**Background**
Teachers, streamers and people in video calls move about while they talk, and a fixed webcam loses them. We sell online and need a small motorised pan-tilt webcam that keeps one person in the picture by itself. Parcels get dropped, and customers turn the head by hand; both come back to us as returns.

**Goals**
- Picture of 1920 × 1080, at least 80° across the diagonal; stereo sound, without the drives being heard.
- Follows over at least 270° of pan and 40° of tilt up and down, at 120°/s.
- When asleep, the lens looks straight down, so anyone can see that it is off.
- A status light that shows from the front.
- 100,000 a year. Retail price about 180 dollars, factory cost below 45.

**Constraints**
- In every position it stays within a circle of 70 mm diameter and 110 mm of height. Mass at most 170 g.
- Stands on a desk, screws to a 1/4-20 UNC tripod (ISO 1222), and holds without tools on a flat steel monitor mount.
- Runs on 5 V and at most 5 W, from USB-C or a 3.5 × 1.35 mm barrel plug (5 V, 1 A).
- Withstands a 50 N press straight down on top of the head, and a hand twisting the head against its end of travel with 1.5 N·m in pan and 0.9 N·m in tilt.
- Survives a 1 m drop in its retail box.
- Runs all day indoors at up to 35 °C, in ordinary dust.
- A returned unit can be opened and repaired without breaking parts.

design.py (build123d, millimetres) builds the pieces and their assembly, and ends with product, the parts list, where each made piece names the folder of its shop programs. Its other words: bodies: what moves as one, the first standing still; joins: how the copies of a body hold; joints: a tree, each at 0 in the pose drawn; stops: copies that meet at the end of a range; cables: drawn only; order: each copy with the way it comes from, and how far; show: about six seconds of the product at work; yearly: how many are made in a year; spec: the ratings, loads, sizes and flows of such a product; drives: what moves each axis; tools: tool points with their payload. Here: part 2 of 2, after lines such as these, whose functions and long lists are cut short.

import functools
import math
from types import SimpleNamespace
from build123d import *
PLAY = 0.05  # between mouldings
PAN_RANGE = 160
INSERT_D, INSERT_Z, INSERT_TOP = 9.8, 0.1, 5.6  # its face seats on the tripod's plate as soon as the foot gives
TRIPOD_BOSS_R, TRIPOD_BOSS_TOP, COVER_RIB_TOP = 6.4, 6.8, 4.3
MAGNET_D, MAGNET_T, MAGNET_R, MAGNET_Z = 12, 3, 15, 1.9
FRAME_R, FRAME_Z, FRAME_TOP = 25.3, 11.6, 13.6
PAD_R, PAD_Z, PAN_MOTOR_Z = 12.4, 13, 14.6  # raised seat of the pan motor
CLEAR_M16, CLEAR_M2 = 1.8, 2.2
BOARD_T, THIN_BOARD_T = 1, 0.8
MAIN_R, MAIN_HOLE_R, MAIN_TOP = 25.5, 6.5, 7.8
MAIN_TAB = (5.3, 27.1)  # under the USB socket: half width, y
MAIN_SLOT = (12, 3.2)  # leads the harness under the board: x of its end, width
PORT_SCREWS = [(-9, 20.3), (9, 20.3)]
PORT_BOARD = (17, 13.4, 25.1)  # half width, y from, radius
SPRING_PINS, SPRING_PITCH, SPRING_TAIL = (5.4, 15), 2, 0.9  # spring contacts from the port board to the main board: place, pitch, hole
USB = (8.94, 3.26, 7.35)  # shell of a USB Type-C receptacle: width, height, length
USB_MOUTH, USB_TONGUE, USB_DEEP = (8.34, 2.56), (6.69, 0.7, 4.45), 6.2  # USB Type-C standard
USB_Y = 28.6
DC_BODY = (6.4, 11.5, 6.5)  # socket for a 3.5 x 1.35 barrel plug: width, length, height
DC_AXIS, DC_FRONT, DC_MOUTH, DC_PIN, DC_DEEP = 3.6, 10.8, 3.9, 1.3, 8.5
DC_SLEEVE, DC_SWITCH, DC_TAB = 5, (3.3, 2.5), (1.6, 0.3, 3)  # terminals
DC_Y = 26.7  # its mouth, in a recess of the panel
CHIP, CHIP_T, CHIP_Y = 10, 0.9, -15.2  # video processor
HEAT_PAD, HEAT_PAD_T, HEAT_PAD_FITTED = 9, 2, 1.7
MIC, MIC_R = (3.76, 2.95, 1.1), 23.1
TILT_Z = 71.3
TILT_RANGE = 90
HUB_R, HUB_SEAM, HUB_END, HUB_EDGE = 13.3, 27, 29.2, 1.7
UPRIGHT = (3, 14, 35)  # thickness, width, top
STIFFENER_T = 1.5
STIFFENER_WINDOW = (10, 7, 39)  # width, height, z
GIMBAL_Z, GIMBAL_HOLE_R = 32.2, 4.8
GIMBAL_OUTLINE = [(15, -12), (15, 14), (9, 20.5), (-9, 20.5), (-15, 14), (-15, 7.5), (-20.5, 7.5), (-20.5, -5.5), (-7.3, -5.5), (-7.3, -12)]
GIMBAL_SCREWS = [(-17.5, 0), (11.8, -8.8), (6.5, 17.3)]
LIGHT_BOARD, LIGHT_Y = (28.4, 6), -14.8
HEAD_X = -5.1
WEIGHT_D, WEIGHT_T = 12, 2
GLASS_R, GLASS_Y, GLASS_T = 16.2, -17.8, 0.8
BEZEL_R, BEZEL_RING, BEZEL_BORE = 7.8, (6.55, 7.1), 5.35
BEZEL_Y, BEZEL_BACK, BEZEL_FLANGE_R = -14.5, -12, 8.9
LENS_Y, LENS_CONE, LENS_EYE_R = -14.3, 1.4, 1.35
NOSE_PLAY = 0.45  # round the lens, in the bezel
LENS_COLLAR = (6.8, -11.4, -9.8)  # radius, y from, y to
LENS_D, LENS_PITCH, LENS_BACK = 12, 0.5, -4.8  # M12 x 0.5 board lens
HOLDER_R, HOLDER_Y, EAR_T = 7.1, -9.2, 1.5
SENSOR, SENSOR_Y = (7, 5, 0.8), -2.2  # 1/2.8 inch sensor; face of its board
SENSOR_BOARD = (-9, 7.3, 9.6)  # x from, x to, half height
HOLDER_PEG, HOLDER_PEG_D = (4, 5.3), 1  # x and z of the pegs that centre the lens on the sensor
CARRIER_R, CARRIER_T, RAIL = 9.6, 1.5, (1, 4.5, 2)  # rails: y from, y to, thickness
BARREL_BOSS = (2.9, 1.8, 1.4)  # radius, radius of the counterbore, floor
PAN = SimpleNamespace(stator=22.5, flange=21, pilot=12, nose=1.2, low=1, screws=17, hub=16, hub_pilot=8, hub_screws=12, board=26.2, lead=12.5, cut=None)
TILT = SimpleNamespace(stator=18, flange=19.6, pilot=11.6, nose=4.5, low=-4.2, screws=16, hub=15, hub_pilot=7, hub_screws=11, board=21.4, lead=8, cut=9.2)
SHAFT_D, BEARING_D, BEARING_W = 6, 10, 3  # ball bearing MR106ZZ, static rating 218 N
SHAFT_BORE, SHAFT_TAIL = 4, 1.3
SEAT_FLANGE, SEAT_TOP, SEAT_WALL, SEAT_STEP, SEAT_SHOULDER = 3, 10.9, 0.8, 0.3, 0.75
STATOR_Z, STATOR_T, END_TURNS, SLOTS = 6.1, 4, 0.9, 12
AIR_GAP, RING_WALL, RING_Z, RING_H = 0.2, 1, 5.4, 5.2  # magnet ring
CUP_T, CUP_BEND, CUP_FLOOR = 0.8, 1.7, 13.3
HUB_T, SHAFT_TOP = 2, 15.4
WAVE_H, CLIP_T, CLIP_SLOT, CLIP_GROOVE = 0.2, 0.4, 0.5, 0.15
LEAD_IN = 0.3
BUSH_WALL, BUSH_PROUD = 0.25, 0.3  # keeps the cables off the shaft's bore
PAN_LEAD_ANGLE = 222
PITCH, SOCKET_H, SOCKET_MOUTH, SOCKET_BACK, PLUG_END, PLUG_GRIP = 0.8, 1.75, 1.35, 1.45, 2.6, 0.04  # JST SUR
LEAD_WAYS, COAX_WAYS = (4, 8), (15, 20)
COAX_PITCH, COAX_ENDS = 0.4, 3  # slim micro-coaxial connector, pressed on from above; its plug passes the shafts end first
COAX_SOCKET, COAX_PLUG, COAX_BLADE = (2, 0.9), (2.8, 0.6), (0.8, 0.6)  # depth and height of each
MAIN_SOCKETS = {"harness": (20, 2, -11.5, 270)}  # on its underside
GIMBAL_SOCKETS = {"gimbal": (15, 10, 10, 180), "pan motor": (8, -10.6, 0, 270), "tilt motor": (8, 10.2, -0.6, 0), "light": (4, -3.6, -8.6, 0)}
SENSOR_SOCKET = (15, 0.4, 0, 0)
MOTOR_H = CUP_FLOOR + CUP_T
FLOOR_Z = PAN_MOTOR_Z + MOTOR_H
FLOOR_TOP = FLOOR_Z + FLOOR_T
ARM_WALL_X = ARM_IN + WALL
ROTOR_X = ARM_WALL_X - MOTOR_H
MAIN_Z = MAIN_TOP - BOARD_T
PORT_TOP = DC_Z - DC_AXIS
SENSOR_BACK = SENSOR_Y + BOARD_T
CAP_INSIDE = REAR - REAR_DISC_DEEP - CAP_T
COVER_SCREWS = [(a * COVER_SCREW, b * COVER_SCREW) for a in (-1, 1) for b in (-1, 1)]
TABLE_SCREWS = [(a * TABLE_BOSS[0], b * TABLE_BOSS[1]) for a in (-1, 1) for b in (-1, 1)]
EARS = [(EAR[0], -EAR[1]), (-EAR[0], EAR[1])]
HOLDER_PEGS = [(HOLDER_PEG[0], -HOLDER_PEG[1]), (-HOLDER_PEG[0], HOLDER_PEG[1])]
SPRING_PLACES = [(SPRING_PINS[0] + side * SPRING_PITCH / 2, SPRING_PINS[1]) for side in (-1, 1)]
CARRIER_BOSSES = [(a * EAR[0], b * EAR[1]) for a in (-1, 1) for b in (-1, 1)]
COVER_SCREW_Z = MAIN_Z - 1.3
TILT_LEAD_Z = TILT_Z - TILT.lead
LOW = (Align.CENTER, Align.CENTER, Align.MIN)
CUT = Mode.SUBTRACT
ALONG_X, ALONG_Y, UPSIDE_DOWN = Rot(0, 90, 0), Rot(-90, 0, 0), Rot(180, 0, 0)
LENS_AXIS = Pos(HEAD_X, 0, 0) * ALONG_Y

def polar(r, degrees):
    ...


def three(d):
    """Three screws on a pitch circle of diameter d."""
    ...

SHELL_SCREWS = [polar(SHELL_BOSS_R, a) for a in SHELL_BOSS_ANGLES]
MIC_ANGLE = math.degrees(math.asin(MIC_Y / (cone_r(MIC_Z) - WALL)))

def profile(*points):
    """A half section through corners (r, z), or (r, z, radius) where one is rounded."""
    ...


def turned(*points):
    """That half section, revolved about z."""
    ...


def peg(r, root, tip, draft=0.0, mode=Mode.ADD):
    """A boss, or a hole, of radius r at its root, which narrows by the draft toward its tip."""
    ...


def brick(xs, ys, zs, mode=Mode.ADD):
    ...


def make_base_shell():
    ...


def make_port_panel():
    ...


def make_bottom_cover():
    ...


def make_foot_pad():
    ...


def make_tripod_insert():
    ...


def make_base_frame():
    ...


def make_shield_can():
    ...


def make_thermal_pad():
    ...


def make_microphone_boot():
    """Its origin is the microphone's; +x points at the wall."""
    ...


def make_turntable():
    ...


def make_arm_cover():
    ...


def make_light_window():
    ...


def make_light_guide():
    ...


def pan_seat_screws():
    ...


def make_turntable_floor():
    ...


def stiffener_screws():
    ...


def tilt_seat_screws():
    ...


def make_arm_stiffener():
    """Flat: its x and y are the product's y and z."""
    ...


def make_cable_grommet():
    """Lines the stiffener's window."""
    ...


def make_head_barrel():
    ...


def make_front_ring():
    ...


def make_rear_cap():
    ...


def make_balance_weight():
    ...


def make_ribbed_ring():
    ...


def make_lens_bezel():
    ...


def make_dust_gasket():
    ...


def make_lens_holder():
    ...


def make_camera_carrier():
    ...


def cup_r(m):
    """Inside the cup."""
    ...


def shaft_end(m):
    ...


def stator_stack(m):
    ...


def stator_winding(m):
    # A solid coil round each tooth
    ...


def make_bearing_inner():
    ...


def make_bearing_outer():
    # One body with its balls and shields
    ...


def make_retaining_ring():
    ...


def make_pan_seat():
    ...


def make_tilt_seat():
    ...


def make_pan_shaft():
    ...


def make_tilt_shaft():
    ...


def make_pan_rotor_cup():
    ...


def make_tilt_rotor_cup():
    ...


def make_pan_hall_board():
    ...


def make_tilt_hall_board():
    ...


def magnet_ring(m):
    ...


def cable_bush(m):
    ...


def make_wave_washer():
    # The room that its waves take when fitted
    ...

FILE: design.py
# ---------------------------------------------------------------- Boards


def make_main_board():
    with BuildPart() as board:
        with BuildSketch() as outline:
            Circle(MAIN_R)
            Rectangle(2 * MAIN_TAB[0], MAIN_TAB[1], align=(Align.CENTER, Align.MIN))
            fillet([v for v in outline.vertices() if v.Y > MAIN_R - 2], 0.6)
            Circle(MAIN_HOLE_R, mode=CUT)
            with Locations((MAIN_SLOT[0] / 2, 0)):
                SlotOverall(*MAIN_SLOT, mode=CUT)
            with Locations(*COVER_SCREWS):
                Circle(CLEAR_M2 / 2, mode=CUT)
            with Locations(*PORT_SCREWS):
                Circle(CLEAR_M16 / 2, mode=CUT)
        extrude(amount=BOARD_T)
    return board.part


def dc_terminals():
    """Centre pin, sleeve and switch of the DC socket on the port board: x, y and the slot's angle."""
    y = DC_Y - DC_FRONT
    return [(0, y, 0), (0, y + DC_SLEEVE, 0), (-DC_SWITCH[0], y + DC_SWITCH[1], 90)]


def make_port_board():
    half, y0, r = PORT_BOARD
    with BuildPart() as board:
        with BuildSketch() as outline:
            Circle(r)
            with Locations((0, y0)):
                Rectangle(2 * half, r, align=(Align.CENTER, Align.MIN), mode=Mode.INTERSECT)
            fillet(outline.vertices(), 1)
            with Locations(*PORT_SCREWS):
                Circle(CLEAR_M16 / 2, mode=CUT)
            with Locations(*[Location((x, y), a) for x, y, a in dc_terminals()]):
                SlotOverall(2, 0.8, mode=CUT)
            with Locations(*SPRING_PLACES):
                Circle(SPRING_TAIL / 2, mode=CUT)
        extrude(amount=BOARD_T)
    return board.part


def make_gimbal_board():
    with BuildPart() as board:
        with BuildSketch() as outline:
            Polygon(*GIMBAL_OUTLINE, align=None)
            fillet(outline.vertices(), 1)
            Circle(GIMBAL_HOLE_R, mode=CUT)
            with Locations(*GIMBAL_SCREWS):
                Circle(CLEAR_M16 / 2, mode=CUT)
        extrude(amount=BOARD_T)
    return board.part


def make_light_board():
    with BuildPart() as board:
        Box(*LIGHT_BOARD, THIN_BOARD_T, align=LOW)
    return board.part


def make_sensor_board():
    x0, x1, half = SENSOR_BOARD
    with BuildPart() as board:
        with BuildSketch():
            with Locations(((x0 + x1) / 2, 0)):
                RectangleRounded(x1 - x0, 2 * half, 1.5)
            with Locations(*EARS):
                Circle(CLEAR_M16 / 2, mode=CUT)
            with Locations(*HOLDER_PEGS):
                Circle(HOLDER_PEG_D / 2 + PLAY / 2, mode=CUT)
        extrude(amount=BOARD_T)
    return board.part


# ---------------------------------------------------------------- Bought pieces


def pan_head_screw(d, long, head, high, point=0.2):
    with BuildPart() as screw:
        revolve(profile((0, -long), (d / 2 - min(point, 0.6), -long), (d / 2, point - long), (d / 2, 0), (head / 2, 0), (head / 2, high, 0.55 * high), (0, high)), Axis.Z)
        with Locations(Pos(0, 0, high), Pos(0, 0, high) * Rot(0, 0, 90)):
            Box(0.5 * head, 0.13 * head, high, mode=CUT)
    return screw.part


def block(long, wide, high):
    with BuildPart() as part:
        Box(long, wide, high, align=LOW)
    return part.part


def make_magnet():
    with BuildPart() as magnet:
        Cylinder(MAGNET_D / 2, MAGNET_T, align=LOW)
        chamfer(magnet.edges().filter_by(GeomType.CIRCLE), 0.15)
    return magnet.part


def make_microphone():
    with BuildPart() as microphone:
        Box(*MIC, align=LOW)
        peg(0.25, MIC[2], MIC[2] - 0.3, mode=CUT)  # sound port
    return microphone.part


def make_usb_socket():
    """Its origin is on the board under the mouth, which faces +y."""
    with BuildPart() as socket:
        mouth = Plane.XZ.shift_origin((0, 0, USB[1] / 2))
        with BuildSketch(mouth):
            RectangleRounded(*USB[:2], 1.3)
        extrude(amount=USB[2])
        with BuildSketch(mouth):
            SlotOverall(*USB_MOUTH)
        extrude(amount=USB_DEEP, mode=CUT)
        with BuildSketch(mouth.offset(USB_DEEP - USB_TONGUE[2])):
            Rectangle(*USB_TONGUE[:2])
        extrude(amount=USB_TONGUE[2])
    return socket.part


def make_dc_socket_body():
    wide, long, high = DC_BODY
    with BuildPart() as body:
        brick((-wide / 2, wide / 2), (-DC_FRONT, 2.5 - DC_FRONT), (0, high))
        brick((-wide / 2, wide / 2), (1 - DC_FRONT, long - DC_FRONT), (0, DC_AXIS))
        with Locations(Pos(0, 0, DC_AXIS) * ALONG_Y):
            peg(0.9 * (high - DC_AXIS), 1 - DC_FRONT, long - DC_FRONT)
            peg(DC_MOUTH / 2, -DC_FRONT, DC_DEEP - DC_FRONT, mode=CUT)
        with Locations((DC_SWITCH[0], -DC_SWITCH[1], 0)):
            Box(DC_TAB[1], DC_TAB[0], 2 * DC_TAB[2], mode=CUT)
    return body.part


def make_dc_socket_contacts():
    wide, thick, long = DC_TAB
    with BuildPart() as metal:
        with Locations(Pos(0, 0, DC_AXIS) * ALONG_Y):
            peg(DC_PIN / 2, 1 - DC_FRONT, DC_DEEP - DC_FRONT)
        fillet(metal.edges().group_by(Axis.Y)[0], 0.3 * DC_PIN)
        with Locations((0, 0, -long / 2), (0, -DC_SLEEVE, -long / 2)):
            Box(wide, thick, long)
        with Locations((DC_SWITCH[0], -DC_SWITCH[1], 0)):
            Box(thick, wide, 2 * long)
    return metal.part


def make_spring_connector():
    """It hangs under the port board. Its plungers are drawn pressed in, 1 short of their free length."""
    gap = PORT_TOP - BOARD_T - MAIN_TOP
    with BuildPart() as connector:
        brick((-SPRING_PITCH - 0.1, SPRING_PITCH + 0.1), (-1.1, 1.1), (-2.5, 0))
        with GridLocations(SPRING_PITCH, 0, 2, 1):
            add(turned((0, -gap), (0.45, -gap, 0.3), (0.45, 0.6 - gap), (0.75, 0.6 - gap), (0.75, -1), (0.35, -1), (0.35, 2 * BOARD_T), (0, 2 * BOARD_T)))
    return connector.part


def coax_length(ways):
    return (ways - 1) * COAX_PITCH + COAX_ENDS


def coax_blade(ways, mode, grip=0.0):
    """What enters a micro-coaxial socket; it lies off the middle, so that it fits one way round only."""
    half, (thick, deep), top = coax_length(ways) / 2 - 1, COAX_BLADE, COAX_SOCKET[1]
    brick((-0.6 - grip / 2, thick - 0.6 + grip / 2), (-half, half), (top - deep, top), mode)


def coax_socket(ways):
    # The housing without its contacts
    with BuildPart() as socket:
        Box(COAX_SOCKET[0], coax_length(ways), COAX_SOCKET[1], align=LOW)
        coax_blade(ways, CUT)
    return socket.part


def coax_plug(ways):
    """Its wires leave toward +x."""
    with BuildPart() as plug:
        with Locations((0, 0, COAX_SOCKET[1])):
            Box(COAX_PLUG[0], coax_length(ways), COAX_PLUG[1], align=LOW)
        coax_blade(ways, Mode.ADD, PLUG_GRIP)
    return plug.part


def plug_nose(ways, mode, grip=0.0):
    """What enters a socket, with the key that lets it in one way up only."""
    half = (ways + 1) * PITCH / 2 + grip / 2
    brick((-0.7, SOCKET_MOUTH), (-half, half), (0.25, SOCKET_H - 0.45), mode)
    brick((-0.7, SOCKET_MOUTH), (half - PITCH, half), (SOCKET_H - 0.45, SOCKET_H - 0.2), mode)


def board_socket(ways):
    # Its mouth faces +x; the housing without its contacts
    half = (ways - 1) * PITCH / 2 + 1.5
    with BuildPart() as socket:
        brick((-SOCKET_BACK, SOCKET_MOUTH), (-half, half), (0, SOCKET_H))
        plug_nose(ways, CUT)
    return socket.part


def lead_plug(ways):
    half = (ways + 1) * PITCH / 2 + 0.3
    with BuildPart() as plug:
        plug_nose(ways, Mode.ADD, PLUG_GRIP)
        brick((SOCKET_MOUTH, PLUG_END), (-half, half), (0.15, SOCKET_H - 0.1))
    return plug.part


def make_front_glass():
    return turned((0, 0), (GLASS_R, 0), (GLASS_R, GLASS_T), (0, GLASS_T))


def make_lens_barrel():
    collar, y0, y1 = LENS_COLLAR
    nose, eye = BEZEL_BORE - NOSE_PLAY, LENS_Y + LENS_CONE
    return turned((LENS_EYE_R, eye), (nose - LEAD_IN - 0.1, LENS_Y), (nose - LEAD_IN, LENS_Y), (nose, LENS_Y + LEAD_IN), (nose, y0), (collar, y0), (collar, y1), (LENS_D / 2, y1), (LENS_D / 2, LENS_BACK), (3.5, LENS_BACK), (3.5, LENS_BACK - 0.4), (4, LENS_BACK - 0.4), (4, y1), (LENS_EYE_R, y0))


def make_lens_glass():
    # The elements and the infrared filter as one body
    _, y0, y1 = LENS_COLLAR
    eye = LENS_Y + LENS_CONE
    with BuildPart() as glass:
        with BuildSketch(Plane.XZ):
            with BuildLine():
                Polyline((LENS_EYE_R, eye), (LENS_EYE_R, y0), (4, y1), (4, LENS_BACK - 0.4), (0, LENS_BACK - 0.4), (0, eye - 0.4))
                TangentArc((0, eye - 0.4), (LENS_EYE_R, eye), tangent=(1, 0))
            make_face()
        revolve(axis=Axis.Z)
    return glass.part


# ---------------------------------------------------------------- Places

HEAD = Pos(0, 0, TILT_Z)
OPTICS = HEAD * LENS_AXIS
PAN_STATOR = Pos(0, 0, FLOOR_Z) * Rot(0, 0, PAN_LEAD_ANGLE - 180) * UPSIDE_DOWN
PAN_ROTOR = Pos(0, 0, FLOOR_Z) * UPSIDE_DOWN
TILT_STATOR = Plane((ARM_WALL_X, 0, TILT_Z), x_dir=(0, 0, 1), z_dir=(-1, 0, 0)).location
TILT_ROTOR = TILT_STATOR * Rot(0, 0, 90)
MICS = [Rot(0, 0, a) * Pos(MIC_R, 0, MAIN_TOP) for a in (MIC_ANGLE, 180 - MIC_ANGLE)]
DC_SOCKET = Pos(0, DC_Y - DC_FRONT, PORT_TOP) * Rot(0, 0, 180)
SOCKETS = {name: (ways, face * Pos(x, y) * Rot(0, 0, angle) * side)
           for face, side, sockets in ((Pos(0, 0, MAIN_Z), UPSIDE_DOWN, MAIN_SOCKETS), (Pos(0, 0, GIMBAL_Z + BOARD_T), Location(), GIMBAL_SOCKETS), (OPTICS * Pos(0, 0, SENSOR_BACK), Location(), {"sensor": SENSOR_SOCKET}))
           for name, (ways, x, y, angle) in sockets.items()}


def socket_places(ways):
    return [place for n, place in SOCKETS.values() if n == ways]


def bearing_levels(m):
    return [Pos(0, 0, m.low), Pos(0, 0, SEAT_TOP - BEARING_W)]


if __name__ == "__main__":
    m16x3, m16x4, m16x5 = (pan_head_screw(1.6, long, 3.2, 1.3) for long in (3, 4, 5))
    m2x6, tapping = pan_head_screw(2, 6, 4, 1.6), pan_head_screw(1.7, 6, 3.2, 1.4, 1.3)
    magnet, microphone, boot = make_magnet(), make_microphone(), make_microphone_boot()
    inner_ring, outer_ring, wave_washer, retaining_ring = make_bearing_inner(), make_bearing_outer(), make_wave_washer(), make_retaining_ring()
    sockets = {ways: (coax_socket if ways in COAX_WAYS else board_socket)(ways) for ways in LEAD_WAYS + COAX_WAYS}
    plugs = {ways: (coax_plug if ways in COAX_WAYS else lead_plug)(ways) for ways in LEAD_WAYS + COAX_WAYS}
    assembly = Compound(children=[
        Location() * make_base_shell(),  # Base shell-1
        Location() * make_port_panel(),  # Port panel-1
        Location() * make_bottom_cover(),  # Bottom cover-1
        Location() * make_foot_pad(),  # Foot pad-1
        Pos(0, 0, INSERT_Z) * make_tripod_insert(),  # Tripod insert-1
        *[Pos(*polar(MAGNET_R, a), MAGNET_Z) * magnet for a in range(0, 360, 90)],  # Mount magnet
        Location() * make_base_frame(),  # Base frame-1
        Pos(0, 0, MAIN_Z) * make_main_board(),  # Main board-1
        Pos(0, CHIP_Y, MAIN_TOP) * block(CHIP, CHIP, CHIP_T),  # Video processor-1
        Pos(0, CHIP_Y, MAIN_TOP) * make_shield_can(),  # Shield can-1
        Pos(0, CHIP_Y, MAIN_TOP + CHIP_T - (HEAT_PAD_T - HEAT_PAD_FITTED) / 2) * make_thermal_pad(),  # Thermal pad-1
        *[place * microphone for place in MICS],  # Microphone
        *[place * boot for place in MICS],  # Microphone boot
        Pos(0, USB_Y, MAIN_TOP) * make_usb_socket(),  # USB-C socket-1
        Pos(0, 0, PORT_TOP - BOARD_T) * make_port_board(),  # Port board-1
        DC_SOCKET * make_dc_socket_body(),  # DC socket-1
        DC_SOCKET * make_dc_socket_contacts(),  # DC socket contacts-1
        Pos(*SPRING_PINS, PORT_TOP - BOARD_T) * make_spring_connector(),  # Spring connector-1
        PAN_STATOR * make_pan_seat(),  # Pan seat-1
        PAN_STATOR * Pos(0, 0, SEAT_FLANGE) * make_pan_hall_board(),  # Pan Hall board-1
        PAN_STATOR * stator_stack(PAN),  # Pan stator-1
        PAN_STATOR * stator_winding(PAN),  # Pan winding-1
        *[PAN_STATOR * level * outer_ring for level in bearing_levels(PAN)],  # Pan bearing outer ring
        *[PAN_ROTOR * level * inner_ring for level in bearing_levels(PAN)],  # Pan bearing inner ring
        PAN_STATOR * Pos(0, 0, PAN.low + BEARING_W) * wave_washer,  # Pan wave washer-1
        PAN_ROTOR * make_pan_shaft(),  # Pan shaft-1
        PAN_ROTOR * Pos(0, 0, shaft_end(PAN)) * cable_bush(PAN),  # Pan cable bush-1
        PAN_ROTOR * make_pan_rotor_cup(),  # Pan rotor cup-1
        PAN_ROTOR * Pos(0, 0, RING_Z) * magnet_ring(PAN),  # Pan magnet ring-1
        PAN_ROTOR * Pos(0, 0, PAN.low - CLIP_T) * retaining_ring,  # Pan retaining ring-1
        Location() * make_turntable(),  # Turntable-1
        Location() * make_arm_cover(),  # Arm cover-1
        Location() * make_light_window(),  # Light window-1
        Location() * make_light_guide(),  # Light guide-1
        Plane.XZ.location * Pos(0, FLOOR_TOP + LIGHT_BOARD[1] / 2, -LIGHT_Y) * make_light_board(),  # Light board-1
        Location() * make_turntable_floor(),  # Turntable floor-1
        Pos(0, 0, GIMBAL_Z) * make_gimbal_board(),  # Gimbal board-1
        Plane.YZ.offset(ARM_WALL_X).location * make_arm_stiffener(),  # Arm stiffener-1
        Plane.YZ.offset(ARM_WALL_X).location * Pos(0, STIFFENER_WINDOW[2]) * make_cable_grommet(),  # Cable grommet-1
        TILT_STATOR * make_tilt_seat(),  # Tilt seat-1
        TILT_STATOR * Pos(0, 0, SEAT_FLANGE) * make_tilt_hall_board(),  # Tilt Hall board-1
        TILT_STATOR * stator_stack(TILT),  # Tilt stator-1
        TILT_STATOR * stator_winding(TILT),  # Tilt winding-1
        *[TILT_STATOR * level * outer_ring for level in bearing_levels(TILT)],  # Tilt bearing outer ring
        *[TILT_ROTOR * level * inner_ring for level in bearing_levels(TILT)],  # Tilt bearing inner ring
        TILT_STATOR * Pos(0, 0, TILT.low + BEARING_W) * wave_washer,  # Tilt wave washer-1
        TILT_ROTOR * make_tilt_shaft(),  # Tilt shaft-1
        TILT_ROTOR * Pos(0, 0, shaft_end(TILT)) * cable_bush(TILT),  # Tilt cable bush-1
        TILT_ROTOR * make_tilt_rotor_cup(),  # Tilt rotor cup-1
        TILT_ROTOR * Pos(0, 0, RING_Z) * magnet_ring(TILT),  # Tilt magnet ring-1
        TILT_ROTOR * Pos(0, 0, TILT.low - CLIP_T) * retaining_ring,  # Tilt retaining ring-1
        HEAD * make_head_barrel(),  # Head barrel-1
        HEAD * make_camera_carrier(),  # Camera carrier-1
        OPTICS * make_front_ring(),  # Front ring-1
        OPTICS * make_ribbed_ring(),  # Ribbed ring-1
        OPTICS * make_lens_bezel(),  # Lens bezel-1
        OPTICS * Pos(0, 0, GLASS_Y) * make_front_glass(),  # Front glass-1
        OPTICS * Pos(0, 0, BEZEL_BACK) * make_dust_gasket(),  # Dust gasket-1
        OPTICS * make_rear_cap(),  # Rear cap-1
        OPTICS * Pos(0, 0, CAP_INSIDE - WEIGHT_T) * make_balance_weight(),  # Balance weight-1
        OPTICS * Pos(0, 0, SENSOR_Y) * make_sensor_board(),  # Sensor board-1
        OPTICS * Pos(0, 0, SENSOR_Y - SENSOR[2]) * block(*SENSOR),  # Image sensor-1
        OPTICS * make_lens_holder(),  # Lens holder-1
        OPTICS * make_lens_barrel(),  # Lens barrel-1
        OPTICS * make_lens_glass(),  # Lens glass-1
        *[place * sockets[20] for place in socket_places(20)],  # Socket 20-way
        *[place * plugs[20] for place in socket_places(20)],  # Plug 20-way
        *[place * sockets[15] for place in socket_places(15)],  # Socket 15-way
        *[place * plugs[15] for place in socket_places(15)],  # Plug 15-way
        *[place * sockets[8] for place in socket_places(8)],  # Socket 8-way
        *[place * plugs[8] for place in socket_places(8)],  # Plug 8-way
        *[place * sockets[4] for place in socket_places(4)],  # Socket 4-way
        *[place * plugs[4] for place in socket_places(4)],  # Plug 4-way
        *[Pos(x, y, COVER_SCREW_Z) * UPSIDE_DOWN * m2x6 for x, y in COVER_SCREWS],  # Cover screw
        *[Pos(x, y, FRAME_Z) * UPSIDE_DOWN * tapping for x, y in SHELL_SCREWS],  # Frame screw
        *[Pos(x, y, FLOOR_Z) * UPSIDE_DOWN * tapping for x, y in TABLE_SCREWS],  # Floor screw
        *[Pos(x, y, MAIN_Z) * UPSIDE_DOWN * m16x4 for x, y in PORT_SCREWS],  # Main board screw
        *[Pos(x, y, PORT_TOP) * m16x3 for x, y in PORT_SCREWS],  # Port board screw
        *[Pos(x, y, GIMBAL_Z + BOARD_T) * m16x4 for x, y in GIMBAL_SCREWS],  # Gimbal board screw
        *[Pos(x, y, FLOOR_TOP) * m16x4 for x, y in pan_seat_screws()],  # Pan seat screw
        *[Pos(x, y, PAD_Z) * UPSIDE_DOWN * m16x4 for x, y in three(PAN.hub_screws)],  # Pan rotor screw
        *[Pos(ARM_WALL_X + STIFFENER_T, y, z) * ALONG_X * m16x4 for y, z in stiffener_screws()],  # Stiffener screw
        *[Pos(ARM_WALL_X + STIFFENER_T, y, z) * ALONG_X * m16x4 for y, z in tilt_seat_screws()],  # Tilt seat screw
        *[TILT_ROTOR * Pos(x, y, MOTOR_H + CARRIER_T) * m16x4 for x, y in three(TILT.hub_screws)],  # Tilt rotor screw
        *[OPTICS * Pos(x, y, RAIL[1] + BARREL_BOSS[2]) * m16x4 for x, y in CARRIER_BOSSES],  # Barrel screw
        *[OPTICS * Pos(x, y, SENSOR_Y - EAR_T) * UPSIDE_DOWN * m16x5 for x, y in EARS],  # Camera screw
    ])


# ---------------------------------------------------------------- The product

CAMERA_D, GIMBAL_D = 1.3, 0.8  # the harness's branches: eleven and four micro-coaxial wires, 40 AWG, 50 ohm, in PTFE tape
LEAD_D, WIRE_D = 1.3, 1  # bundles of eight and four wires, 32 AWG of 19 strands
BEND, LEAD_BEND, WIRE_BEND = 4.6, 4.2, 3.5  # radii
UP, DOWN, LEFT, RIGHT, AHEAD, BACK = [0, 0, 1], [0, 0, -1], [-1, 0, 0], [1, 0, 0], [0, -1, 0], [0, 1, 0]
SATIN, GLOSS = "#232426 plastic", "#0e0f10 plastic"


def copies(name, count):
    return [f"{name}-{k + 1}" for k in range(count)]


def socket_copy(name, kind="Socket"):
    ways = SOCKETS[name][0]
    return f"{kind} {ways}-way-{[key for key, (n, _) in SOCKETS.items() if n == ways].index(name) + 1}"


def mouth(name, sign=1):
    """The way that a socket faces."""
    return [round(sign * v, 4) for v in Plane(SOCKETS[name][1]).x_dir]


def plug_end(body, name, sign, across=0.0):
    """Where a cable leaves (1) or enters (-1) its plug."""
    ways, place = SOCKETS[name]
    end = Pos(COAX_PLUG[0] / 2, across, COAX_SOCKET[1] + 0.15) if ways in COAX_WAYS else Pos(PLUG_END, across, SOCKET_H / 2 + 0.05)
    return [body, [round(v, 2) for v in (place * end).position], mouth(name, sign)]


def solder(board, names):
    return [[socket_copy(name), board, "solder"] for name in names]


def plug_in(*names):
    way = lambda name: [round(v, 4) for v in Plane(SOCKETS[name][1]).z_dir] if SOCKETS[name][0] in COAX_WAYS else mouth(name)
    return [{"put": [socket_copy(name, "Plug")], "from": way(name), "travel": 2.3} for name in names]


def put(names, way, travel):
    return {"put": [names] if isinstance(names, str) else names, "from": way, "travel": travel}


def made(name, material, finish, **more):
    return {name: {"folder": name.lower().replace(" ", "_"), "material": material, "finish": finish, **more}}


def bought(name, sold_as, material, finish, grams, **more):
    return {name: {"bought": sold_as, "material": material, "finish": finish, "grams": grams, **more}}


def tapped(start, end, d=1.6, pitch=0.35):
    return {"male": False, "d": d, "pitch": pitch, "from": list(start), "to": list(end)}


def motor_pieces(axis, m, grams):
    stator = f"wound gimbal motor stator {m.stator} x {STATOR_T}, 12 slots, three-phase, 5 V, 20 ohm"
    ball = f"ball bearing MR106ZZ, {SHAFT_D} x {BEARING_D} x {BEARING_W}"
    return {
        **made(f"{axis} seat", "aluminium 6061-T6", "aluminium", threads=[tapped((x, y, 0), (x, y, SEAT_FLANGE)) for x, y in three(m.screws)]),
        **made(f"{axis} shaft", "stainless steel 303", "stainless steel", threads=[tapped((x, y, CUP_FLOOR), (x, y, CUP_FLOOR - HUB_T)) for x, y in three(m.hub_screws)]),
        **made(f"{axis} rotor cup", "steel DC01", "zinc steel"),
        **made(f"{axis} Hall board", "FR4", "green"),
        **bought(f"{axis} stator", stator, "laminated silicon steel", "steel", grams[0]),
        **bought(f"{axis} winding", stator, "copper", "copper", grams[1]),
        **bought(f"{axis} magnet ring", f"gimbal motor rotor magnet ring {2 * cup_r(m):.1f} x {RING_H}, bonded neodymium, 14 poles", "bonded neodymium", "dark grey", grams[2]),
        **bought(f"{axis} bearing outer ring", ball, "bearing steel", "bright steel", 0.45),
        **bought(f"{axis} bearing inner ring", ball, "bearing steel", "bright steel", 0.25),
        **bought(f"{axis} cable bush", f"nylon cable sleeve {SHAFT_BORE} x {SHAFT_BORE - 2 * BUSH_WALL}, cut to length", "nylon", "white plastic", 0.05),
        **bought(f"{axis} wave washer", f"wave spring washer for bearing MR106, 3 waves, 0.12 thick, 0.55 free, 4.5 N at {WAVE_H}", "spring steel", "bright steel", 0.02, flexible=True),
        **bought(f"{axis} retaining ring", f"shaft circlip without lugs {SHAFT_D} x {CLIP_T}", "spring steel", "blackened spring steel", 0.03, flexible=True),
    }

def stator_side(axis):
    return [f"{axis} {name}-1" for name in ("seat", "Hall board", "stator", "winding", "wave washer")] + copies(f"{axis} bearing outer ring", 2)


def rotor_side(axis):
    return [f"{axis} {name}-1" for name in ("shaft", "cable bush", "rotor cup", "magnet ring", "retaining ring")] + copies(f"{axis} bearing inner ring", 2) + copies(f"{axis} rotor screw", 3)


def motor_joins(axis):
    return [[f"{axis} {a}", f"{axis} {b}", how] for a, b, how in (
        ("Hall board-1", "seat-1", "glue"), ("stator-1", "seat-1", "glue"), ("magnet ring-1", "rotor cup-1", "glue"), ("shaft-1", "rotor cup-1", "glue"), ("cable bush-1", "shaft-1", "glue"), ("retaining ring-1", "shaft-1", "snap"))]


def motor_steps(axis, out, back):
    """out: from the seat toward the rotor."""
    bearing = lambda k, way: put([f"{axis} bearing outer ring-{k}", f"{axis} bearing inner ring-{k}"], way, 6)
    return [
        {"put": [f"{axis} seat-1"]}, put(f"{axis} Hall board-1", out, 10), put([f"{axis} stator-1", f"{axis} winding-1"], out, 8), bearing(2, out),
        {"group": f"{axis} rotor", "steps": [{"put": [f"{axis} rotor cup-1"]}, put(f"{axis} magnet ring-1", back, 8), put(f"{axis} shaft-1", back, 12), put(f"{axis} cable bush-1", out, 22)]},
        put(f"@{axis} rotor", out, 18), put(f"{axis} wave washer-1", back, 7), bearing(1, back), put(f"{axis} retaining ring-1", back, 4),
    ]


MAIN_CABLE_Z = MAIN_Z - COAX_SOCKET[1] - 0.15
SLOT_CABLE_Z = TRIPOD_BOSS_TOP + 1
DECK_CABLE_Z = UPRIGHT[2] + 2.4
GIMBAL_CABLE_Z = GIMBAL_Z + BOARD_T + SOCKET_H / 2 + 0.05
CAMERA_SIDE, GIMBAL_SIDE = 0.4, -0.7  # the branches lie side by side, left and right of the harness's middle
FREE_LOOP = 7  # radius of the bow over the pan joint
ARM_CABLE_X, ARM_CABLE_Y, HUB_CABLE_X = ARM_WALL_X + 0.7 + BEND, 2, 27
PAN_LEAD = polar(PAN.lead, PAN_LEAD_ANGLE)
HALL_TOP = SEAT_FLANGE + THIN_BOARD_T
LEAD_X, LEAD_Y, LOOP_Z = ARM_WALL_X + LEAD_BEND, -2.4, 50  # the tilt motor's lead in the arm
LOOP_X = ARM_WALL_X + STIFFENER_T + LEAD_D / 2 + 0.15
LIGHT_LOOP = (5.5, -7.2, 36.2)  # centre


def harness(side):
    """A branch from the main board's plug: round a service loop under the board, up through its slot and the pan shaft, and into the free bow."""
    _, x, y, _ = MAIN_SOCKETS["harness"]
    turn, out = y - COAX_PLUG[0] / 2 - 2, MAIN_SLOT[0] - 1
    middle = [("base", (x, turn, MAIN_CABLE_Z), AHEAD), ("base", (x + BEND, turn - BEND, MAIN_CABLE_Z), RIGHT), ("base", (x + 2 * BEND, turn, MAIN_CABLE_Z), BACK),
              ("base", (out + BEND, -BEND, MAIN_CABLE_Z), BACK), ("base", (out, 0, MAIN_CABLE_Z), LEFT), ("base", (BEND, 0, SLOT_CABLE_Z), LEFT), ("base", (0, 0, SLOT_CABLE_Z + BEND), UP),
              ("turntable", (0, 0, DECK_CABLE_Z - BEND), UP), ("turntable", (-BEND, 0, DECK_CABLE_Z), LEFT),
              ("turntable", (-BEND - FREE_LOOP, FREE_LOOP, DECK_CABLE_Z), BACK), ("turntable", (-BEND, 2 * FREE_LOOP, DECK_CABLE_Z), RIGHT)]
    left = lambda way: Vector(UP).cross(Vector(LEFT if way == UP else way))
    return [plug_end("base", "harness", 1, -side), *[[body, [round(v, 2) for v in Vector(at) + left(way) * side], way] for body, at, way in middle]]


def loop(centre, r, first, second, rises):
    """A service loop in the turntable, by quarter turns: it starts at r along first, heading along second; rises lift each point off its plane."""
    a, b = Vector(first), Vector(second)
    quarters = zip((a, b, -a, -b, a), (b, -a, -b, a, b), rises)
    return [["turntable", [round(v, 2) for v in Vector(centre) + out * r + a.cross(b) * rise], list(way)] for out, way, rise in quarters]


product = {
    "name": "AI tracking pan-tilt webcam",
    "yearly": 100000,
    "pieces": {
        **made("Base shell", "PC-ABS", SATIN),
        **made("Port panel", "PC-ABS", SATIN),
        **made("Bottom cover", "PC-ABS", SATIN),
        **made("Foot pad", "rubber EPDM", "black rubber"),
        **made("Tripod insert", "brass C360", "brass"),
        **made("Base frame", "aluminium A380", "aluminium"),
        **made("Main board", "FR4", "black"),
        **made("Port board", "FR4", "black"),
        **made("Shield can", "nickel silver", "nickel"),
        **made("Thermal pad", "silicone", "blue rubber"),  # ceramic-filled, 3 W/m K
        **made("Microphone boot", "silicone", "black rubber"),
        **made("Turntable", "PC-ABS", SATIN),
        **made("Arm cover", "PC-ABS", SATIN),
        **made("Light window", "PC", "#08090a clear plastic"),
        **made("Light guide", "acrylic", "#10d050 plastic"),
        **made("Light board", "FR4", "black"),
        **made("Turntable floor", "aluminium A380", "aluminium"),
        **made("Gimbal board", "FR4", "black"),
        **made("Arm stiffener", "aluminium 6061-T6", "aluminium"),
        **made("Cable grommet", "silicone", "black rubber"),
        **made("Head barrel", "PC-ABS", SATIN),
        **made("Front ring", "PC-ABS", SATIN),
        **made("Rear cap", "PC-ABS", SATIN),
        **made("Ribbed ring", "PC", "#303236 plastic"),
        **made("Lens bezel", "PC", GLOSS),
        **made("Dust gasket", "foam", "black foam"),
        **made("Balance weight", "galvanised steel DX51D", "zinc steel"),
        **made("Camera carrier", "aluminium A380", "aluminium"),
        **made("Sensor board", "FR4", "black"),
        **made("Lens holder", "PC", GLOSS, threads=[tapped((0, 0, HOLDER_Y), (0, 0, SENSOR_Y), LENS_D, LENS_PITCH)]),
        **motor_pieces("Pan", PAN, (5.3, 2.9, 2.3)),
        **motor_pieces("Tilt", TILT, (3.3, 1.4, 1.8)),
        **bought("Front glass", "coated cover glass 32.4 x 0.8", "glass", "clear", 1.6),
        **bought("Lens barrel", "board lens M12 x 0.5, f 3.2, with infrared filter", "aluminium", "#232427 paint", 1.6, threads=[{"male": True, "d": LENS_D, "pitch": LENS_PITCH, "from": [0, 0, LENS_BACK], "to": [0, 0, LENS_COLLAR[2]]}]),
        **bought("Lens glass", "board lens M12 x 0.5, f 3.2, with infrared filter", "glass", "#3a4c63 plastic", 0.6),
        **bought("Image sensor", "CMOS image sensor 1/2.8 inch, 1920 x 1080, 0.2 W", "glass", "dark blue", 0.07),
        **bought("Video processor", "video processor chip with NPU and 128 MB DDR2 in its package, QFN-88, 1.2 W", "epoxy", "black plastic", 0.25),
        **bought("Microphone", "MEMS microphone 3.76 x 2.95, top port, 3.3 V", "steel", "nickel", 0.03),
        **bought("USB-C socket", "USB-C receptacle, 16 contacts, for boards, 5 V 3 A", "stainless steel", "#55575b paint", 0.9),
        **bought("DC socket", "DC barrel socket 3.5 x 1.35, for boards, 12 V 1 A", "pbt", "black plastic", 0.41),
        **bought("DC socket contacts", "DC barrel socket 3.5 x 1.35, for boards, 12 V 1 A", "brass, nickel-plated", "nickel", 0.16),
        **{key: entry for ways in LEAD_WAYS for kind, use in (("Socket", "board socket"), ("Plug", "keyed plug"))
           for key, entry in bought(f"{kind} {ways}-way", f"JST SUR {use}, {ways} ways, 0.5 A a way", "nylon", "white plastic", round(0.008 * ways, 2)).items()},
        **{key: entry for ways in COAX_WAYS for kind, use in (("Socket", "board socket"), ("Plug", "keyed plug"))
           for key, entry in bought(f"{kind} {ways}-way", f"Hirose DF36 micro-coaxial {use}, {ways} ways, 0.3 A a way", "LCP in a plated shell", "nickel", round(0.002 * ways, 2)).items()},
        **bought("Spring connector", "spring-loaded contact connector, 2 pins, 7.3 free, 0.8 N a pin at 6.3, 2 A", "brass, gold-plated", "brass", 0.15),
        "Mount magnet": {"bought": f"MAGNET {MAGNET_D}x{MAGNET_T}"},
        # The machine screws carry a locking patch
        "Cover screw": {"bought": "ISO7045 M2x6"},
        "Port board screw": {"bought": "ISO7045 M1.6x3"},
        "Camera screw": {"bought": "ISO7045 M1.6x5"},
        **{f"{name} screw": {"bought": "TAPPING 1.7x6"} for name in ("Frame", "Floor")},
        **{f"{name} screw": {"bought": "ISO7045 M1.6x4"} for name in ("Main board", "Gimbal board", "Pan seat", "Pan rotor", "Stiffener", "Tilt seat", "Tilt rotor", "Barrel")},
    },
    "bodies": {
        "base": ["Base shell-1", "Base frame-1", *rotor_side("Pan")],
        "turntable": ["Turntable-1", "Arm cover-1", "Light window-1", "Light guide-1", "Light board-1", "Turntable floor-1", "Gimbal board-1", "Arm stiffener-1", "Cable grommet-1", *stator_side("Pan"), *stator_side("Tilt"),
                      *copies("Floor screw", 4), *copies("Gimbal board screw", 3), *copies("Stiffener screw", 2), *copies("Pan seat screw", 3), *copies("Tilt seat screw", 3),
                      *[socket_copy(name, kind) for name in GIMBAL_SOCKETS for kind in ("Socket", "Plug")]],
        "head": ["Head barrel-1", "Camera carrier-1", "Front ring-1", "Ribbed ring-1", "Lens bezel-1", "Front glass-1", "Dust gasket-1", "Rear cap-1", "Balance weight-1", "Sensor board-1", "Image sensor-1",
                 "Lens holder-1", "Lens barrel-1", "Lens glass-1", *rotor_side("Tilt"), *copies("Barrel screw", 4), *copies("Camera screw", 2), socket_copy("sensor"), socket_copy("sensor", "Plug")],
    },
    "joins": [
        # Adhesive film, or a soft bead that lets go when warmed, so that these come off for service
        ["Foot pad-1", "Bottom cover-1", "glue"], ["Arm cover-1", "Turntable-1", "glue"], ["Light window-1", "Turntable-1", "glue"], ["Light board-1", "Light guide-1", "glue"],
        ["Front ring-1", "Head barrel-1", "glue"], ["Rear cap-1", "Head barrel-1", "glue"], ["Front glass-1", "Front ring-1", "glue"], ["Dust gasket-1", "Lens bezel-1", "glue"],
        ["Bottom cover-1", "Tripod insert-1", "overmould"],
        *[[name, "Bottom cover-1", "glue"] for name in copies("Mount magnet", 4)],
        *[[name, "Main board-1", "solder"] for name in ("Video processor-1", "Shield can-1", "USB-C socket-1", *copies("Microphone", 2))],
        *[[f"Microphone boot-{k}", f"Microphone-{k}", "press"] for k in (1, 2)],
        ["DC socket contacts-1", "Port board-1", "solder"], ["Spring connector-1", "Port board-1", "solder"], ["Image sensor-1", "Sensor board-1", "solder"],
        *solder("Main board-1", MAIN_SOCKETS), *solder("Gimbal board-1", GIMBAL_SOCKETS), *solder("Sensor board-1", ["sensor"]),
        *[[socket_copy(name, "Plug"), socket_copy(name), "press"] for name in SOCKETS],
        *motor_joins("Pan"), *motor_joins("Tilt"),
        ["Arm stiffener-1", "Turntable-1", "glue"], ["Cable grommet-1", "Arm stiffener-1", "press"], ["Light guide-1", "Turntable-1", "glue"],
        ["Balance weight-1", "Rear cap-1", "glue"], ["Ribbed ring-1", "Front ring-1", "glue"], ["Lens bezel-1", "Ribbed ring-1", "glue"], ["Lens holder-1", "Sensor board-1", "glue"],
        ["Lens barrel-1", "Lens holder-1", "glue"],  # locks the focus
    ],
    "joints": [
        {"name": "pan", "type": "hinge", "on": "base", "moves": "turntable", "at": [0, 0, FLOOR_Z - (PAN.low + SEAT_TOP) / 2], "axis": UP, "range": [-PAN_RANGE, PAN_RANGE]},
        {"name": "tilt", "type": "hinge", "on": "turntable", "moves": "head", "at": [ARM_WALL_X - (TILT.low + SEAT_TOP) / 2, 0, TILT_Z], "axis": LEFT, "range": [-TILT_RANGE, TILT_RANGE]},
    ],
    "stops": [
        *[{"joint": "pan", "at": side * PAN_RANGE, "between": ["Turntable floor-1", "Base shell-1"]} for side in (-1, 1)],
        *[{"joint": "tilt", "at": side * TILT_RANGE, "between": ["Head barrel-1", "Turntable-1"]} for side in (-1, 1)],
    ],
    # Direct drives. The 4.6 V that reach the gimbal board drive 0.22 A through winding, bridge and shunt: 36 mN m/A in pan, 24 in tilt. While tracking, the controller keeps to 150 degrees of pan and 45 of tilt each way.
    # The Hall signals repeat every 51.4 degrees, so at power-on each axis creeps to its stop at a third of that current, and the controller counts periods from there.
    "drives": [
        {"joint": "pan", "by": ["Pan magnet ring-1", "Pan stator-1"], "rated": 0.005, "peak": 0.0078, "speed": 120, "brake": False},
        {"joint": "tilt", "by": ["Tilt stator-1", "Tilt magnet ring-1"], "rated": 0.003, "peak": 0.0052, "speed": 120, "brake": False},
    ],
    "tools": [{"on": "Lens barrel-1", "at": [HEAD_X, LENS_Y, TILT_Z], "payload_kg": 0}],  # it carries nothing but its own camera
    # Rails. 5 V, 1 A: from the DC socket (fuse on the port board, spring connector, cut-off for reversed plugs and above 5.8 V) or, only without it, from the USB-C socket (fuse).
    #   A diode and two transistors on the main board choose, start softly and block back-feed. The processor reads DC, VBUS and the CC lines, and holds the motors' current to what the source gives.
    #   3.3 V, 0.3 A, 1.8 V, 0.2 A and 1.2 V, 1 A: step-down converters on the main board, for processor, its memory, flash, microphones and the sensor board.
    #   3.3 V, 50 mA: regulator on the gimbal board, for its controller and all four Hall sensors. 2.8 V and 1.8 V: regulators on the sensor board.
    # Gimbal board, 0.5 A: by three wires of the gimbal cable and their screens; the fourth is the serial link. No motor phase or Hall signal crosses a joint.
    # Pan motor, 0.22 A: driver U2 on the gimbal board, by the pan motor lead, which also brings back its two Hall sensors. Tilt motor, 0.22 A: driver U3, by the tilt motor lead, likewise.
    # Image sensor (three MIPI pairs, I2C, reset) and gyroscope: the processor, by the camera cable. Status lamps: a transistor on the gimbal board, by the light lead.
    # There is no brake, fan or stop button: the controller's limits, stall time-out and watchdog drop both drivers' enable lines.
    # Camera cable and gimbal cable are the branches of one harness, bought made and tested. Its plugs, 2.8 x 1.2 across, pass the 3.5 bushes end first, and 50 mm hang below the pan shaft.
    # It is held in the main board's slot and in the grommet by a dab of silicone, and lies free between: 70 mm or more with the bow take the pan's twist, and 60 mm the tilt's
    "cables": [
        {"name": "camera cable", "d": CAMERA_D, "finish": "black rubber", "through": [
            *harness(CAMERA_SIDE), ["turntable", [ARM_CABLE_X - BEND - 3, ARM_CABLE_Y, DECK_CABLE_Z], RIGHT], ["turntable", [ARM_CABLE_X - BEND, ARM_CABLE_Y, DECK_CABLE_Z], RIGHT],
            ["turntable", [ARM_CABLE_X, ARM_CABLE_Y, DECK_CABLE_Z + BEND], UP], ["turntable", [ARM_CABLE_X, ARM_CABLE_Y, TILT_Z - HUB_R], UP],
            ["turntable", [HUB_CABLE_X, 0, TILT_Z - LEAD_BEND], UP], ["turntable", [HUB_CABLE_X - LEAD_BEND, 0, TILT_Z], LEFT],
            ["head", [ROTOR_X - CARRIER_T, 0, TILT_Z], LEFT], plug_end("head", "sensor", -1)]},
        {"name": "gimbal cable", "d": GIMBAL_D, "finish": "grey rubber", "through": [*harness(GIMBAL_SIDE), plug_end("turntable", "gimbal", -1)]},
        {"name": "pan motor lead", "d": LEAD_D, "finish": "orange rubber", "through": [
            ["turntable", [*PAN_LEAD, FLOOR_Z - HALL_TOP], UP], ["turntable", [*PAN_LEAD, GIMBAL_CABLE_Z - BEND], UP], plug_end("turntable", "pan motor", -1)]},
        {"name": "tilt motor lead", "d": LEAD_D, "finish": "orange rubber", "through": [
            ["turntable", [ARM_WALL_X - HALL_TOP, 0, TILT_LEAD_Z], RIGHT], ["turntable", [ARM_WALL_X, 0, TILT_LEAD_Z], RIGHT], ["turntable", [LEAD_X, -1.2, TILT_LEAD_Z - 4], [0, -0.3, -1]],
            *loop((LOOP_X, LEAD_Y + LEAD_BEND, LOOP_Z), LEAD_BEND, AHEAD, DOWN, (1.6, 1.1, 0.5, 0, 0)),
            ["turntable", [LEAD_X, LEAD_Y, DECK_CABLE_Z + LEAD_BEND], DOWN], ["turntable", [ARM_WALL_X, LEAD_Y, DECK_CABLE_Z - 0.2], [-1, 0, -0.2]], plug_end("turntable", "tilt motor", -1)]},
        {"name": "light lead", "d": WIRE_D, "finish": "green rubber", "through": [
            plug_end("turntable", "light", 1), *loop(LIGHT_LOOP, WIRE_BEND, AHEAD, RIGHT, (-1, -0.3, 0.3, 0.6)), ["turntable", [0, LIGHT_Y, GIMBAL_CABLE_Z], AHEAD]]},
    ],
    # Each plug goes in with its cable; the loops let the turntable's leads be plugged before its floor goes in, and the harness be passed through the main board in plain view
    # The floor goes in a little off centre; the stiffener's screws draw it home, and its own screws come after them.
    "order": [
        {"put": ["Base shell-1"]},
        {"group": "frame", "steps": [
            {"put": ["Base frame-1"]},
            {"group": "port board", "steps": [{"put": ["Port board-1"]}, put(["DC socket-1", "DC socket contacts-1"], UP, 6), put("Spring connector-1", DOWN, 4)]},
            put("@port board", UP, 12), put(copies("Port board screw", 2), UP, 8)]},
        put("@frame", DOWN, 22), put(copies("Frame screw", 4), DOWN, 16),
        {"group": "gimbal", "steps": [
            {"put": ["Turntable-1"]}, put("Light window-1", AHEAD, 12),
            {"group": "light", "steps": [{"put": ["Light guide-1"]}, put("Light board-1", UP, 8)]},
            {"put": ["@light"], "path": [[0, 1.4, 0], [0, 0, -12]]},
            put("Arm stiffener-1", RIGHT, 12), put("Cable grommet-1", RIGHT, 12),
            {"group": "head", "steps": [
                {"put": ["Head barrel-1"]},
                {"group": "tilt drive", "steps": [*motor_steps("Tilt", LEFT, RIGHT), put("Camera carrier-1", LEFT, 6), put(copies("Tilt rotor screw", 3), LEFT, 22)]},
                put("@tilt drive", RIGHT, 32), put(copies("Barrel screw", 4), BACK, 16),
                {"group": "camera", "steps": [
                    {"put": ["Sensor board-1"]}, put("Image sensor-1", AHEAD, 4), put(socket_copy("sensor"), BACK, 4), put("Lens holder-1", AHEAD, 4),
                    put(["Lens barrel-1", "Lens glass-1"], AHEAD, 8), *plug_in("sensor")]},
                put("@camera", AHEAD, 20), put(copies("Camera screw", 2), AHEAD, 20),
                {"group": "face", "steps": [{"put": ["Front ring-1"]}, put("Ribbed ring-1", BACK, 6), put("Lens bezel-1", BACK, 6), put("Dust gasket-1", BACK, 4), put("Front glass-1", AHEAD, 4)]},
                put("@face", AHEAD, 8),
                {"group": "rear", "steps": [{"put": ["Rear cap-1"]}, put("Balance weight-1", AHEAD, 6)]},
                put("@rear", BACK, 6)]},
            put("@head", LEFT, 12), put(copies("Tilt seat screw", 3), RIGHT, 14),
            {"group": "pan drive", "steps": [
                *motor_steps("Pan", DOWN, UP), put("Turntable floor-1", UP, 8), put(copies("Pan seat screw", 3), UP, 8),
                {"group": "gimbal board", "steps": [{"put": ["Gimbal board-1"]}, put([socket_copy(name) for name in GIMBAL_SOCKETS], UP, 4)]},
                put("@gimbal board", UP, 6), put(copies("Gimbal board screw", 3), UP, 8), *plug_in(*GIMBAL_SOCKETS)]},
            {"put": ["@pan drive"], "path": [[-0.2, 0, 0], [0, 0, -14]]}, put(copies("Stiffener screw", 2), RIGHT, 14),
            put(copies("Floor screw", 4), DOWN, 10), put("Arm cover-1", RIGHT, 6)]},
        put("@gimbal", UP, 18), put(copies("Pan rotor screw", 3), DOWN, 16),
        {"group": "main board", "steps": [
            {"put": ["Main board-1"]}, put(["Video processor-1", "USB-C socket-1", *copies("Microphone", 2)], UP, 5), put([socket_copy(name) for name in MAIN_SOCKETS], DOWN, 4),
            put("Shield can-1", UP, 4), put(["Thermal pad-1", *copies("Microphone boot", 2)], UP, 4), put("Port panel-1", BACK, 6)]},
        put("@main board", DOWN, 20), put(copies("Main board screw", 2), DOWN, 8), *plug_in(*MAIN_SOCKETS),
        {"group": "bottom", "steps": [{"put": ["Tripod insert-1"]}, put("Bottom cover-1", UP, 6), put(copies("Mount magnet", 4), UP, 8)]},
        put("@bottom", DOWN, 6), put(copies("Cover screw", 4), DOWN, 14), put("Foot pad-1", DOWN, 4),
    ],
    "show": [
        {"move": {"tilt": -TILT_RANGE}, "seconds": 0.8},
        {"light": True, "move": {"tilt": 10}, "seconds": 0.9},
        {"move": {"pan": -60, "tilt": 25}, "seconds": 0.9},
        {"move": {"pan": 30, "tilt": -10}, "seconds": 1.2},
        {"move": {"pan": 130, "tilt": 35}, "seconds": 1.2},
        {"move": {"pan": 0, "tilt": 0}, "seconds": 1.3},
    ],
    "spec": {"size": [58, 58, 89.5], "grams": 146, "volts": 5, "watts": 5, "mates": [["Tripod insert-1", "1/4-20"]],
             # A hand that presses on the head, and that turns each joint against its stop
             "loads": [{"on": "Head barrel-1", "newtons": 50, "way": DOWN}, {"joint": "tilt", "newton_metres": 0.9}, {"joint": "pan", "newton_metres": 1.5}]},
}
